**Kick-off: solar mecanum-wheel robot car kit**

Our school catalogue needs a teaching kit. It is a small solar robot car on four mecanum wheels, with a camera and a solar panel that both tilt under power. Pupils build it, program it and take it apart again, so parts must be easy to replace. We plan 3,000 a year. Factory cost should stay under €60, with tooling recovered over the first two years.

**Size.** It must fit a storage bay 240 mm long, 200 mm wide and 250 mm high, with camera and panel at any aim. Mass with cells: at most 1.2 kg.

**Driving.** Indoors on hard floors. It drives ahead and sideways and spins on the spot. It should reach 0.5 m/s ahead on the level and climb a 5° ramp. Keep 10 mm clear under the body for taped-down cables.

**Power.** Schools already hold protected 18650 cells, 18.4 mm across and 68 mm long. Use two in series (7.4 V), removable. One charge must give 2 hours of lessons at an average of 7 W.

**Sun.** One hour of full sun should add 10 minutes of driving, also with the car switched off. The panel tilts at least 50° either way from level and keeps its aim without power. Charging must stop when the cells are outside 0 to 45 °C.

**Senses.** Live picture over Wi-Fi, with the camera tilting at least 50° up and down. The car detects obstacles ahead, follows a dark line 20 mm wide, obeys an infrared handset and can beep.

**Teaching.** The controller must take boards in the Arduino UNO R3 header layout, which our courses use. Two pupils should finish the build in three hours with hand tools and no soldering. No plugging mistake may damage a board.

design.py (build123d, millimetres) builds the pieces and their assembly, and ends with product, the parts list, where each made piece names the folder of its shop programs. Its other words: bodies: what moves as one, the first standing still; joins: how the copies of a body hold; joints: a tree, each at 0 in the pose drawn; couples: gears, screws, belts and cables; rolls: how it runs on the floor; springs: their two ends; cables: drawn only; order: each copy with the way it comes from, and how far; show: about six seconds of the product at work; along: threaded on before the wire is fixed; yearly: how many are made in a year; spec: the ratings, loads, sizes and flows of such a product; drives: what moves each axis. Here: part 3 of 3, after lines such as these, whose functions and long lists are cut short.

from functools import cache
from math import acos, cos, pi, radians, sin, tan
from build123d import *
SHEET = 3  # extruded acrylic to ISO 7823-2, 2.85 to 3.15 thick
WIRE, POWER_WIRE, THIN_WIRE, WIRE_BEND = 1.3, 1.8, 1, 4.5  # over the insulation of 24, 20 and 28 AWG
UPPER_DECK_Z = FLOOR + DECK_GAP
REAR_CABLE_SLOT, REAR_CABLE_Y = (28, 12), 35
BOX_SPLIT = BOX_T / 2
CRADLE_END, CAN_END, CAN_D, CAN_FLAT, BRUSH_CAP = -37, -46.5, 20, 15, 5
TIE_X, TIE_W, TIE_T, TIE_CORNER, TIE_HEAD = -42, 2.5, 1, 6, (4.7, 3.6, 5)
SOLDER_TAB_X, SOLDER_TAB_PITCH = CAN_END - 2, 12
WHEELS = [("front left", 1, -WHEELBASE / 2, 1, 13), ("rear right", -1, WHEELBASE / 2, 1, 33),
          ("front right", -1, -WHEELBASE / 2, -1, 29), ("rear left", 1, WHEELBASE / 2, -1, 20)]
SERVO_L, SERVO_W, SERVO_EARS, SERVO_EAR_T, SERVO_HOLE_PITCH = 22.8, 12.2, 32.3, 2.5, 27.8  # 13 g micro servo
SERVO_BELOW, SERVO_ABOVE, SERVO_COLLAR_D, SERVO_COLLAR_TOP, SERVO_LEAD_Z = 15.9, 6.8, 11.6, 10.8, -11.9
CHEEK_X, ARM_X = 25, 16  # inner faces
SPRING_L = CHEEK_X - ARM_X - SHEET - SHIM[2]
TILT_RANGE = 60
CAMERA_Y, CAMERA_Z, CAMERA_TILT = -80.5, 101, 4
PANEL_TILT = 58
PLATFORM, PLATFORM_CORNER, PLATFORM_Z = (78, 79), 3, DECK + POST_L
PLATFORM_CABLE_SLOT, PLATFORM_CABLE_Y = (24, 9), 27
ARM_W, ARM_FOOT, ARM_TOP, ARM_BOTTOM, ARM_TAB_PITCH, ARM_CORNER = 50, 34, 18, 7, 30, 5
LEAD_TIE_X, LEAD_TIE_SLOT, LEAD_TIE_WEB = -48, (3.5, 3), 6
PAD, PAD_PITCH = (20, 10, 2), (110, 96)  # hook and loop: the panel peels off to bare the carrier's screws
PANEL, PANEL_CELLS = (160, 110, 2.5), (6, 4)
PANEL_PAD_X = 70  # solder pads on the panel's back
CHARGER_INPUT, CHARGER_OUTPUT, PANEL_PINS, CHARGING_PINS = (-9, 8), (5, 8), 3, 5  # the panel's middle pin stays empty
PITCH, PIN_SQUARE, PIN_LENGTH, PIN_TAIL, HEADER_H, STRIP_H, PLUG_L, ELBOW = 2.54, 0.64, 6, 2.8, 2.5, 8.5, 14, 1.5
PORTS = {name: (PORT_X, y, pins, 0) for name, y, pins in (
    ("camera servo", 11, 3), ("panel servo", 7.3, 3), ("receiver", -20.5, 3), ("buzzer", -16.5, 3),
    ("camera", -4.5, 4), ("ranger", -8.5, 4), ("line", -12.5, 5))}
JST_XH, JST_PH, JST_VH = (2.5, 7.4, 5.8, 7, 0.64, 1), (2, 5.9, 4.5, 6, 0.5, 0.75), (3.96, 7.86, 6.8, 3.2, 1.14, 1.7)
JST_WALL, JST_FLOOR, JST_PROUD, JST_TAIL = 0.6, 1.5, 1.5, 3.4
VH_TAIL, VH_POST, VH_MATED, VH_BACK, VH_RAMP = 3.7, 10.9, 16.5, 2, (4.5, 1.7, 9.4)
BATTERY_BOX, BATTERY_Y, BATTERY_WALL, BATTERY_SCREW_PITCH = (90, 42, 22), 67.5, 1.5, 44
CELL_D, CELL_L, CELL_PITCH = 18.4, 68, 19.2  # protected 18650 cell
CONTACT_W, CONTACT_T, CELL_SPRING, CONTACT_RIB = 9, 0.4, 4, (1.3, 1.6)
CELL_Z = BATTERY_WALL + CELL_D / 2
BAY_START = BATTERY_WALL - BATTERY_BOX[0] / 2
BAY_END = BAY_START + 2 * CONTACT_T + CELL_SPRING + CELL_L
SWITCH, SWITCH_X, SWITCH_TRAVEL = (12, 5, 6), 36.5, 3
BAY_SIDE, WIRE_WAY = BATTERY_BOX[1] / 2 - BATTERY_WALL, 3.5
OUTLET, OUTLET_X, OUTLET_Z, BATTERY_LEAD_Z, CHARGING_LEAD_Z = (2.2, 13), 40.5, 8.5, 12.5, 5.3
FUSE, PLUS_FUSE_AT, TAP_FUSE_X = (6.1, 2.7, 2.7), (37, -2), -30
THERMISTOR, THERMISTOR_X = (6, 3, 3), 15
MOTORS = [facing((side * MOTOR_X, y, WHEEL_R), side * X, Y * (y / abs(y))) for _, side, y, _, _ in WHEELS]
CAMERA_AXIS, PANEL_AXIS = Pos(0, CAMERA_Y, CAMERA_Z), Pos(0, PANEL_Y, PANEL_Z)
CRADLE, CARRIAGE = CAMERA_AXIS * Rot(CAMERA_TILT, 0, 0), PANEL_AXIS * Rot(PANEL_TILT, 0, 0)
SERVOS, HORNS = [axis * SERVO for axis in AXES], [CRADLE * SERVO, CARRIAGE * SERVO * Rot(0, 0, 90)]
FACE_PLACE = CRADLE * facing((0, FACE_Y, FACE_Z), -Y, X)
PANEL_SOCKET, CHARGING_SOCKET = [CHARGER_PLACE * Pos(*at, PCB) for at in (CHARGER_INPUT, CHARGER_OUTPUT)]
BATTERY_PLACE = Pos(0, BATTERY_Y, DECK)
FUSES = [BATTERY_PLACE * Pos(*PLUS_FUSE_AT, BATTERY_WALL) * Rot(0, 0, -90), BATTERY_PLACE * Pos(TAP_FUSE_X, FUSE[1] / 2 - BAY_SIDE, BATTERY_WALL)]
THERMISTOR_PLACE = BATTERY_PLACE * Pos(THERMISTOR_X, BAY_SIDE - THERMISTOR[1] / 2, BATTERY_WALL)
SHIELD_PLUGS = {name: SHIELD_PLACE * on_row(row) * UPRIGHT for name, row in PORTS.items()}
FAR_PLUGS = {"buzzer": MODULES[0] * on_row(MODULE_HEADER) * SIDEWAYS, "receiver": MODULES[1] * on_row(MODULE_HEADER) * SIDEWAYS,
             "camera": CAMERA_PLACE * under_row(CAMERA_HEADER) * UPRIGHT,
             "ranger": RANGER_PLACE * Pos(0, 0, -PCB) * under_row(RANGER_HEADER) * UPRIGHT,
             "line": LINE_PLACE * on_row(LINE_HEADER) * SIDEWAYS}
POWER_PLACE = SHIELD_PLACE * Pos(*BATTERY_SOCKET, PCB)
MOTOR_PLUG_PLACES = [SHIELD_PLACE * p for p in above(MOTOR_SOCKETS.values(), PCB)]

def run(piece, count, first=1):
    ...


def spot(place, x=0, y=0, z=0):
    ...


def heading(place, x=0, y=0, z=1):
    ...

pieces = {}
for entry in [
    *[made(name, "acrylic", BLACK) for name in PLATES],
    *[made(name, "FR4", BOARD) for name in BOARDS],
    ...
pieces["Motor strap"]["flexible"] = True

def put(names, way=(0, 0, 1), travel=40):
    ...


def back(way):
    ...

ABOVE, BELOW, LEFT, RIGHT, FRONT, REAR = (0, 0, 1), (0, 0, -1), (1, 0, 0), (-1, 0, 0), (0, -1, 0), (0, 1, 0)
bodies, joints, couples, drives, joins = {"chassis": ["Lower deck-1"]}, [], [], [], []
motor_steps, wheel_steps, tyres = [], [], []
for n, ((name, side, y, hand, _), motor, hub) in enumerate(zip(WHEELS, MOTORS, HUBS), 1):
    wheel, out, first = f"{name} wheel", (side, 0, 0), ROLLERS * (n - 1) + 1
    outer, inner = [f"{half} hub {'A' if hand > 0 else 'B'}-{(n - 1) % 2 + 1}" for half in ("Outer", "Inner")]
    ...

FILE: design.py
def bracket_sides(n, unit, servo_arm, idle_arm):
    """One cheek with servo and arm, the other with the idle pivot; idle_arm lists all that goes over its bush."""
    two = lambda piece: run(piece, 2, 2 * n - 1)
    return [
        {"group": f"{unit} horn", "steps": [{"put": [servo_arm]}, put(f"Servo horn-{n}", RIGHT), put(two("Horn screw"), LEFT), put(two("Horn nut"), RIGHT)]},
        {"group": f"{unit} drive side", "steps": [
            {"put": [f"{unit} servo cheek-1"]}, put([f"Servo case-{n}", f"Servo output-{n}"], LEFT), put(two("Servo screw"), RIGHT),
            put(two("Servo nut"), LEFT), put(f"@{unit} horn", RIGHT), put(f"Spline screw-{n}", RIGHT)]},
        {"group": f"{unit} idle side", "steps": [
            {"put": [f"{unit} idle cheek-1"]}, put(f"Pivot screw-{n}", RIGHT), put(f"Pivot bush-{n}", LEFT), *[put(copy, LEFT) for copy in idle_arm],
            put(f"Pivot washer-{n}", LEFT), put(f"Pivot locknut-{n}", LEFT)]}]


def stand_cheeks(n, unit):
    """Each nut goes into its slot just before its screw."""
    return [step for k, side, way in ((2 * n - 1, "drive", LEFT), (2 * n, "idle", RIGHT))
            for step in (put(f"@{unit} {side} side", travel=70), put(f"Cheek nut-{k}", way), put(f"Cheek screw-{k}", BELOW))]


def arm_nuts(piece, way):
    """They come in between the arms, and then sideways into their slots."""
    return [{"put": [nut], "path": [[side * 8, 0, 0], [40 * v for v in way]]} for nut, side in zip(run(piece, 2), (-1, 1))]


PLUG_NAMES = {}  # lead: its plug on the shield, then the one at its far end
for count in (3, 4, 5):
    leads = [name for group in (SHIELD_PLUGS, FAR_PLUGS) for name in group if PORTS[name][2] == count]
    for n, name in enumerate(leads, 1):
        PLUG_NAMES.setdefault(name, []).append(f"Plug {count}-{n}")
SHIELD_HEADERS = dict(zip(PORTS, [*run("Pin header 3", 4), *run("Pin header 4", 2), "Pin header 5-1"]))
FAR_HEADERS = {"buzzer": "Module header-1", "receiver": "Module header-2", "camera": "Pin header 4-3", "ranger": "Ranger board-1", "line": "Line header-1"}
STRIPS, STACK_HEADERS = [[f"{kind} {copy}" for copy in ("6-1", "8-1", "8-2", "10-1")] for kind in ("Socket strip", "Stack header")]
SHIELD_SOCKETS = [*SHIELD_HEADERS.values(), "Power socket-1", *run("Motor socket", 4)]
CHARGER_SOCKETS, CHARGER_PLUGS = ["Charger socket-1", "Charging socket-1"], ["Panel plug-1", "Charging plug-1"]
CHARGING_PARTS = [*run("Charging fuse", 2), "Cell thermistor-1"]
CELLS, SOLAR = run("Battery cell 3.7 V 2.6 Ah", 2), ["Solar panel-1", *run("Solar cell", PANEL_CELLS[0] * PANEL_CELLS[1])]
LOOK, SUNWARD = heading(FACE_PLACE), heading(CARRIAGE)

joins += [
    *[[strip, "Controller board-1", "solder"] for strip in STRIPS],
    *[[header, "Motor driver shield-1", "solder"] for header in STACK_HEADERS + SHIELD_SOCKETS],
    *[[header, strip, "press"] for header, strip in zip(STACK_HEADERS, STRIPS)],
    *[[PLUG_NAMES[name][0], header, "press"] for name, header in SHIELD_HEADERS.items()],
    *[[PLUG_NAMES[name][1], header, "press"] for name, header in FAR_HEADERS.items()],
    *[[plug, socket, "press"] for plug, socket in zip(["Power plug-1", *CHARGER_PLUGS, *run("Motor plug", 4)],
                                                      ["Power socket-1", *CHARGER_SOCKETS, *run("Motor socket", 4)])],
    *[[part, "Line sensor board-1", "solder"] for part in ["Line header-1", *run("Line eye", 3)]],
    ["Module header-1", "Buzzer board-1", "solder"], ["Module header-2", "Receiver board-1", "solder"],
    ["Pin header 4-3", "Camera board-1", "solder"], ["Flex connector-1", "Camera board-1", "solder"],
    ["Camera lens module-1", "Camera board-1", "glue"], ["Battery lid-1", "Battery case-1", "snap"],
    *[[contact, "Battery case-1", "press"] for contact in ["Battery bridge contact-1", *run("Battery terminal", 2)]],
    ["Battery contact coil-1", "Battery bridge contact-1", "solder"], ["Battery contact coil-2", "Battery terminal-2", "solder"],
    *[[socket, "Solar charger-1", "solder"] for socket in CHARGER_SOCKETS],
    *[[part, "Battery case-1", "glue"] for part in CHARGING_PARTS],
    *[[cell, SOLAR[0], "glue"] for cell in SOLAR[1:]],  # laminated under resin
    ["Panel lead tie-1", "Panel carrier-1", "tie"],
    *[[pad, other, "glue"] for pad in run("Panel pad", 4) for other in ("Panel carrier-1", "Solar panel-1")],
]
bodies["camera"] = [
    "Cradle face-1", "Cradle servo side-1", "Cradle idle side-1", "Servo output-1", "Servo horn-1", "Spline screw-1", *run("Horn screw", 2),
    *run("Horn nut", 2), *run("Cradle screw", 2), *run("Cradle nut", 2), "Camera board-1", "Camera lens module-1", "Camera flex tail-1", "Flex connector-1",
    *run("Camera screw", 4), *run("Camera nut", 4), "Pin header 4-3", PLUG_NAMES["camera"][1]]
bodies["panel"] = [
    "Panel carrier-1", "Panel servo arm-1", "Panel idle arm-1", "Servo output-2", "Servo horn-2", "Spline screw-2", *run("Horn screw", 2, 3),
    *run("Horn nut", 2, 3), *run("Carrier screw", 2), *run("Carrier nut", 2), *run("Friction shim", 2), "Panel lead tie-1", *run("Panel pad", 4), *SOLAR]
bodies["switch"] = ["Power switch knob-1"]
for n, (name, axis, tilt) in enumerate((("camera", CAMERA_AXIS, CAMERA_TILT), ("panel", PANEL_AXIS, PANEL_TILT)), 1):
    joints.append({"name": f"{name} tilt", "type": "hinge", "on": "chassis", "moves": name, "at": spot(axis), "axis": LEFT,
                   "range": [-TILT_RANGE - tilt, TILT_RANGE - tilt]})
    drives.append({"joint": f"{name} tilt", "by": [f"Servo case-{n}", f"Servo output-{n}"], "rated": 0.06, "peak": 0.18, "speed": 600, "brake": False})
joints[-1]["holds_by"] = ["Friction spring-1", "Friction shim-1"]  # the panel keeps its aim while the car is off
springs = [{"copy": "Friction spring-1", "from": ["chassis", spot(PANEL_AXIS, -CHEEK_X)], "to": ["panel", spot(PANEL_AXIS, SPRING_L - CHEEK_X)]}]
joints.append({"name": "power switch", "type": "slide", "on": "chassis", "moves": "switch", "axis": LEFT, "range": [0, SWITCH_TRAVEL],
               "at": spot(BATTERY_PLACE, SWITCH_X, BATTERY_BOX[1] / 2, CELL_Z), "holds_by": ["Power switch knob-1", "Battery case-1"]})

order = [
    {"put": ["Lower deck-1"]},
    *motor_steps,
    {"group": "line sensor", "steps": [{"put": ["Line sensor board-1"]}, put(run("Line eye", 3), BELOW), put("Line header-1"), put(PLUG_NAMES["line"][1], REAR)]},
    put(run("Line screw", 2), BELOW), put(run("Line spacer", 2)), put("@line sensor"), put(run("Line locknut", 2)),
    put(run("Deck standoff", 6)), put(run("Deck screw", 6), BELOW),
    {"group": "ranger", "steps": [
        {"put": ["Sensor plate-1"]}, put(["Ranger board-1", *run("Ranger can", 2), *run("Ranger liner", 2)], REAR), put(run("Ranger screw", 2), FRONT),
        put(run("Ranger nut", 2), REAR), put(PLUG_NAMES["ranger"][1], REAR)]},
    put("@ranger", travel=50),
    {"group": "camera face", "steps": [
        {"put": ["Camera board-1"]}, put("Flex connector-1", LOOK), put("Pin header 4-3", back(LOOK)),
        put(["Camera lens module-1", "Camera flex tail-1"], heading(FACE_PLACE, 0, 1, 0)), put("Cradle face-1", LOOK),
        put(run("Camera screw", 4), LOOK), put(run("Camera nut", 4), back(LOOK)), put(PLUG_NAMES["camera"][1], back(LOOK))]},
    *bracket_sides(1, "Camera", "Cradle servo side-1", ["Cradle idle side-1"]),
    *[{"group": name, "steps": [{"put": [f"{name.title()} board-1"]}, put(FAR_HEADERS[name]), put(PLUG_NAMES[name][1], heading(FAR_PLUGS[name]))]}
      for name in ("buzzer", "receiver")],
    {"group": "upper deck", "steps": [
        {"put": ["Upper deck-1"]},
        put(run("Camera base spacer", 4)), put("Camera base-1"), put(run("Camera base screw", 4)), put(run("Camera base nut", 4), BELOW),
        *stand_cheeks(1, "Camera"), *arm_nuts("Cradle nut", LOOK), put("@camera face", LOOK), put(run("Cradle screw", 2), LOOK),
        put(run("Module spacer", 4)), put("@buzzer"), put("@receiver"), put(run("Module screw", 4)), put(run("Module nut", 4), BELOW),
        put(run("Controller standoff", 4)), put(run("Controller screw", 4), BELOW),
        put(["Battery case-1", "Power switch knob-1", "Battery bridge contact-1", *run("Battery terminal", 2), *run("Battery contact coil", 2)]),
        put(CHARGING_PARTS),
        put(run("Battery box screw", 2)), put(run("Battery box nut", 2), BELOW),
        put(run("Panel post", 4), travel=70), put(run("Post screw", 4), BELOW)]},
    put("@upper deck", travel=60), put(run("Deck screw", 6, 7)),
    {"group": "controller", "steps": [{"put": ["Controller board-1"]}, put(STRIPS)]},
    put("@controller", travel=70), put(run("Controller screw", 4, 5)),

    {"group": "shield", "steps": [{"put": ["Motor driver shield-1"]}, put(STACK_HEADERS, BELOW), put(SHIELD_SOCKETS)]},
    put("@shield", travel=60), put([names[0] for names in PLUG_NAMES.values()] + run("Power plug", 1) + run("Motor plug", 4)),
    *bracket_sides(2, "Panel", "Panel servo arm-1", ["Friction spring-1", "Friction shim-1", "Panel idle arm-1", "Friction shim-2"]),
    {"group": "Panel bracket", "steps": [
        {"put": ["Platform-1"]}, put(run("Charger spacer", 2)), put(["Solar charger-1", *CHARGER_SOCKETS]), put(run("Charger screw", 2)),
        put(run("Charger nut", 2), BELOW), *stand_cheeks(2, "Panel")]},
    put("@Panel bracket"), put(run("Post screw", 4, 5)),
    *arm_nuts("Carrier nut", SUNWARD), put("Panel carrier-1", SUNWARD), put(run("Carrier screw", 2), SUNWARD), put(run("Panel pad", 4), SUNWARD),
    {"put": ["Panel lead tie-1"], "in_place": "tied"}, put(SOLAR, SUNWARD),
    {"put": CHARGER_PLUGS, "path": [[0, 0, 8], [0, 110, 0]]},  # the panel's lead and the charging lead, from behind
    *wheel_steps,
    put(CELLS), put("Battery lid-1"),
]

# Supply rails
#   Battery 7.4 V (8.4 V full), 2 A at work and 5 A while all drives start: two 18650 cells in series > slide switch in the battery box >
#     battery lead (20 AWG, JST VH, 10 A) > reverse-polarity transistor on the shield > one resettable fuse for each of VMOT and VBAT.
#     The switch is the stop: it cuts every drive. Diodes keep both USB sockets from feeding the shield.
#   VMOT, 1.2 A at rated torque and 3.3 A at the start: the wheel motors. Its fuse holds 1.5 A and trips when they jam; the rest runs on.
#   VBAT, 1.8 A at most, fuse 2 A: the shield's converter, and the controller through the stack.
#   5 V, 2.5 A: step-down converter on the shield, for both servos (0.8 A each stalled), the camera board (0.3 A), the buzzer (60 mA),
#     the ranger and the receiver (20 mA) and the 3.3 V rail. Ports with the same plug have the same pin-out.
#   3.3 V, 0.8 A: regulator on the shield, for its logic and the line sensor (0.1 A in all).
#   The controller has its own 5 V step-down converter and 3.3 V regulator, which hold until VBAT has sagged to 4.9 V; USB can also feed it.
#   Solar 6 V, 0.4 A: panel > panel lead (JST PH, 3 pins, the middle one empty) > charger (8.4 V, 0.25 A) > charging lead (JST XH, 5 pins) > the cells, ahead of
#     the switch, so that the car charges while it is off. That lead has minus, the tap between the cells for balancing, plus (both
#     fused at 1 A in the box) and a thermistor on one cell, by which the charger stops outside 0 to 45 C.
# Drives and sensors
#   Four wheel motors (1 A each stalled, pulse width held to 6 V): two TB6612 bridges, 1.2 A a channel > motor leads.
#     Speeds come from IO17, IO16, IO4 and IO13, directions from a shift register on IO14, IO25, IO26 and IO27.
#   Camera and panel servos: IO23 and IO22 > servo leads. Their potentiometers close the loop inside the case.
#   Ranger IO5, IO35 (its echo through a divider); line sensor IO36, IO39, IO34; receiver IO32 (through a diode); buzzer IO33;
#     camera IO19, IO18: one jumper lead each.
RED, DARK, NAVY, LIGHT, BROWN, ORANGE = [f"{c} plastic" for c in ("#c8202c", "#151515", "#27409a", "#ececec", "#5a2c1c", "#e2661c")]
SERVO_WIRES, JUMPERS = [BROWN, RED, ORANGE], [DARK, RED, NAVY, LIGHT, NAVY]
FOUR_WAY = [RED, NAVY, LIGHT, DARK]  # 5 V, two signals and ground at both ends, for ranger and camera alike


def lead(colours, *stations, d=WIRE):
    """Wires side by side through stations of (body, point, direction, step from one wire to the next)."""
    middle = (len(colours) - 1) / 2
    return [{"d": d, "finish": colour,
             "through": [[body, [round(v, 2) for v in Vector(point) + Vector(step) * (k - middle)], list(way)] for body, point, way, step in stations]}
            for k, colour in enumerate(colours)]


def via(point, way, across=LEFT, body="chassis", d=WIRE):
    return body, point, way, Vector(across).normalized() * (d + 0.1)


def begin(wire, *stations):
    """The wire with stations of its own ahead of those that it shares."""
    return {**wire, "through": [[body, list(point), list(way)] for body, point, way, _ in stations] + wire["through"]}


def at_plug(place, count, sense, body="chassis"):
    return body, spot(place, (count - 1) * PITCH / 2, 0, PLUG_L), heading(place, 0, 0, sense), heading(place, PITCH, 0, 0)


def at_socket(place, kind, sense, pitches=1):
    return "chassis", spot(place, z=kind[3] + JST_PROUD), (0, 0, sense), (pitches * kind[0], 0, 0)


def jumper(name, *stations, body="chassis", colours=JUMPERS):
    count = PORTS[name][2]
    return lead(colours[:count], at_plug(SHIELD_PLUGS[name], count, 1), *stations, at_plug(FAR_PLUGS[name], count, -1, body))


def servo_lead(name, servo, *stations):
    start = via(spot(servo, SERVO_W / 2, 0, SERVO_LEAD_Z), ABOVE)
    return lead(SERVO_WIRES, start, *stations, at_plug(SHIELD_PLUGS[name], 3, -1))


def motor_lead(k):
    """From the tabs along the can and under the tie; each pair has a lane of its own through the deck, and a height of its own over the shield."""
    (_, side, y, _, _), motor, socket = WHEELS[k], MOTORS[k], MOTOR_PLUG_PLACES[k]
    lane, height = side * (5.4 if y > 0 else 1.8), 105 + 3 * k
    on_can, past_tie, apart = BOX_SPLIT - (CAN_FLAT + WIRE) / 2, TIE_X + TIE_W / 2, (0, 0, SOLDER_TAB_PITCH + 1)
    tied = [("chassis", spot(motor, x, 0, on_can), heading(motor, 1, 0, 0), apart) for x in (SOLDER_TAB_X, past_tie)]
    away = "chassis", spot(motor, past_tie + WIRE_BEND, 0, on_can - WIRE_BEND), (-side, 0, 0), apart
    inboard = via((side * 13, 32, 36), (-side, 0.2, 1), (side, 0, 1)) if y > 0 else via((side * 12, -10, 33), (-0.4 * side, 1, 0.2), (side, 0, 1))
    return lead([RED, DARK], *tied, away, inboard, via((lane, REAR_CABLE_Y, UPPER_DECK_Z), ABOVE), via((lane, REAR_CABLE_Y - 2, height - 14), (0, -0.2, 1)),
                via((lane, 21, height), FRONT), via((11, socket.position.Y + 3, height), (1, -0.8, -0.5), (1, 1, 0)), at_socket(socket, JST_PH, -1))


def in_box(x, y, z, way, across=ABOVE, d=WIRE):
    return via(spot(BATTERY_PLACE, x, y, z), way, across, d=d)


def at_terminal(side, z):
    """The plus terminal is the front one, on side -1."""
    return in_box(BAY_END, side * CELL_PITCH / 2, z, LEFT)


def at_switch(x, z, way):
    return in_box(x, BAY_SIDE - SWITCH[1], z, way)


def at_fuse(n, end):
    return via(spot(FUSES[n], end * FUSE[0] / 2, 0, FUSE[2] / 2), heading(FUSES[n], 1, 0, 0))


def outlet(z, across, d):
    return [in_box(OUTLET_X, -y, z, FRONT, across, d) for y in (BAY_SIDE, BATTERY_BOX[1] / 2)]


def battery_lead():
    """Plus goes through the switch, minus comes straight from its terminal."""
    plus, minus = lead([RED, DARK], *outlet(BATTERY_LEAD_Z, ABOVE, POWER_WIRE), via((39, 35, 84), (-0.3, -0.2, 1), REAR, d=POWER_WIRE),
                       via((31, 35, 103), (-0.5, -0.2, 1), (0.5, 1, 0.3), d=POWER_WIRE), via((21, 28, 115), (-0.8, -1, 0), (1, -0.7, 0), d=POWER_WIRE),
                       ("chassis", spot(POWER_PLACE, z=VH_MATED), BELOW, (JST_VH[0], 0, 0)), d=POWER_WIRE)
    link = lead([RED], at_terminal(-1, CELL_Z), in_box(SWITCH_X, -2, CELL_Z, REAR), at_switch(SWITCH_X, CELL_Z, REAR), d=POWER_WIRE)
    return [*link, begin(plus, at_switch(OUTLET_X, CELL_Z, FRONT)), begin(minus, at_terminal(1, CELL_Z + 2.5), in_box(38, 0, CELL_Z + 2.7, FRONT))]


def charging_lead():
    """Plus is taken from the switch's live tag and the tap from the bridge contact, each through its fuse."""
    thin = lambda point, way, across: via(point, way, across, d=THIN_WIRE)
    minus, tap, plus, *sensing = lead(
        [DARK, LIGHT, RED, NAVY, NAVY], *outlet(CHARGING_LEAD_Z, BELOW, THIN_WIRE), thin((OUTLET_X, 37, 68), (-0.1, -1, 0.5), (0, -0.5, -1)),
        thin((36, 30, 82), (-0.5, 0, 1), FRONT), thin((20, 33, 102), (-0.7, 0, 1), FRONT), thin((7, PLATFORM_CABLE_Y, PLATFORM_Z + 1.5), ABOVE, (1, -1, 0)),
        thin((5, 16, 148), FRONT, LEFT), at_socket(CHARGING_SOCKET, JST_XH, -1), d=THIN_WIRE)
    low, corner = BATTERY_WALL + WIRE_WAY / 2, BAY_SIDE - WIRE_WAY / 2 + 0.4
    return [*lead([RED], at_switch(SWITCH_X, CELL_Z - 2, FRONT), at_fuse(0, -1), d=THIN_WIRE),
            *lead([LIGHT], in_box(BAY_START + CONTACT_T, -11, 6.6, (1, -1, -0.6)), in_box(-40, -16.3, 3.6, (0.8, -1, -0.4)), at_fuse(1, -1), d=THIN_WIRE),
            begin(minus, at_terminal(1, CELL_Z - 2), in_box(38, 0, 8, FRONT)), begin(plus, at_fuse(0, 1)),
            begin(tap, at_fuse(1, 1), in_box(BAY_END, -corner, low, LEFT), in_box(36.5, -15.5, 5.5, (1, 0, 0.2))),
            *[begin(wire, via(spot(THERMISTOR_PLACE, THERMISTOR[0] / 2, 0.3, THERMISTOR[2] / 2 + rise), LEFT),
                    in_box(BAY_END + BATTERY_WALL, corner, low + rise, LEFT), in_box(OUTLET_X, 8, low + rise, FRONT))
              for wire, rise in zip(sensing, (0.55, -0.55))]]


def on_carrier(x, y, z, way):
    """z counts from the carrier's underside."""
    return via(spot(CARRIAGE, x, y, ARM_TOP + z), heading(CARRIAGE, *way), heading(CARRIAGE, 0, 1, 0), "panel")


def panel_lead():
    """The plus wire runs behind the panel to the other pad; from there both loop under the carrier to its tie, and hang slack to the charger."""
    on_back = SHEET + PAD[2] - WIRE / 2
    plus, minus = lead([DARK, DARK], on_carrier(-69, 3, -14, LEFT), *[on_carrier(LEAD_TIE_X + way * TIE_W, 0, -WIRE / 2, LEFT) for way in (-1, 1)],
                       via((-36, 18, 146), (0.1, 0.5, -1), (1, 0, 0.3)), via((-21, 26, 136), LEFT, ABOVE), via((-9, 15, 146.5), (0.1, -1, 0.3)),
                       at_socket(PANEL_SOCKET, JST_PH, -1, PANEL_PINS - 1))
    return [begin(plus, *[on_carrier(x, y, on_back, RIGHT) for x, y in ((PANEL_PAD_X, 0), (50, 7), (-52, 7), (-64, 3))],
                  on_carrier(-71, 2, -1, (-0.5, 0, -1)), on_carrier(-74, 4, -8, BELOW)),
            begin(minus, on_carrier(-PANEL_PAD_X, 0, SHEET + PAD[2], (-0.4, 0, -1)), on_carrier(-75, 2, -7, BELOW))]


cables = [
    *[wire for k in range(len(WHEELS)) for wire in motor_lead(k)],
    *jumper("ranger", via((-21, -23, 117), (0.6, -1, 0)), via((-3, -50, 96), (0.1, -0.3, -1)), via((0, -54, UPPER_DECK_Z), BELOW), via((0, -68, 40), (0, -1, -0.3)),
            colours=FOUR_WAY),
    *jumper("line", via((-19, -25, 115), (0.7, -1, -0.1)), via((0, -45, 92), (0.1, -0.2, -1)), via((0, -47, UPPER_DECK_Z), BELOW), via((0, -44, 35), BELOW)),
    *jumper("buzzer", via((-25, -28, 115), (0.5, -1, -0.2)), via((-16, -47, 89), (0.2, -0.2, -1)), via((-4, -45, 74), (0.1, 0, -1), REAR)),
    *jumper("receiver", via((-10, -30, 112), (1, -0.7, -0.2)), via((6, -35, 90), (0.2, -0.2, -1)), via((4, -42, 74), (-0.1, -0.1, -1), REAR)),
    *jumper("camera", via((-19, -15, 116), (0.8, -1, 0)), via((-10, -36, 100), (0, -0.3, -1)), via((-10, -47, 85), (0, -1, 0.3)),
            body="camera", colours=FOUR_WAY),  # the sag is the slack for looking down
    *servo_lead("camera servo", SERVOS[0], via((46, -72, 115), REAR), via((43, -58, 96), (0, 0.4, -1)), via((41, -16, 70), (-0.4, 1, -0.2)),
                via((5, 10, 67), (-1, 0.5, 0), ABOVE), via((-18, 29, 68), (-1, 0.4, 0.3), ABOVE), via((-29, 32, 86), (-0.1, -0.3, 1)), via((-32, 16, 112), FRONT)),
    *servo_lead("panel servo", SERVOS[1], via((42, 11, 172), REAR), via((38, 21, 152), (-0.4, 0.3, -1)), via((16, 28, 136), (-1, 0, -0.1), REAR),
                via((-4, PLATFORM_CABLE_Y, PLATFORM_Z + 1.5), (-0.3, 0, -1)), via((-16, 19, 115), (-1, -0.6, 0), REAR), via((-25, 11, 116), (-1, -0.4, -0.2), REAR)),
    *battery_lead(),
    *charging_lead(),
    *panel_lead(),
]

product = {
    "name": "Solar mecanum-wheel robot car kit with tilting camera and panel",
    "yearly": 3000,
    "pieces": pieces,
    "bodies": bodies,
    "joins": joins,
    "joints": joints,
    "couples": couples,
    "drives": drives,
    "springs": springs,
    "rolls": {"along": FRONT, "wheels": tyres},
    "cables": cables,
    "order": order,
    "show": [{"move": {"roll": 220, "camera tilt": -35, "panel tilt": -PANEL_TILT}, "seconds": 2},
             {"move": {"camera tilt": 30, "panel tilt": -110}, "seconds": 2},
             {"move": {"roll": 0, "camera tilt": 0, "panel tilt": 0}, "seconds": 2}],
    "spec": {"grams": 1050, "volts": 7.4, "watts": 7, "run_hours": 2},
}
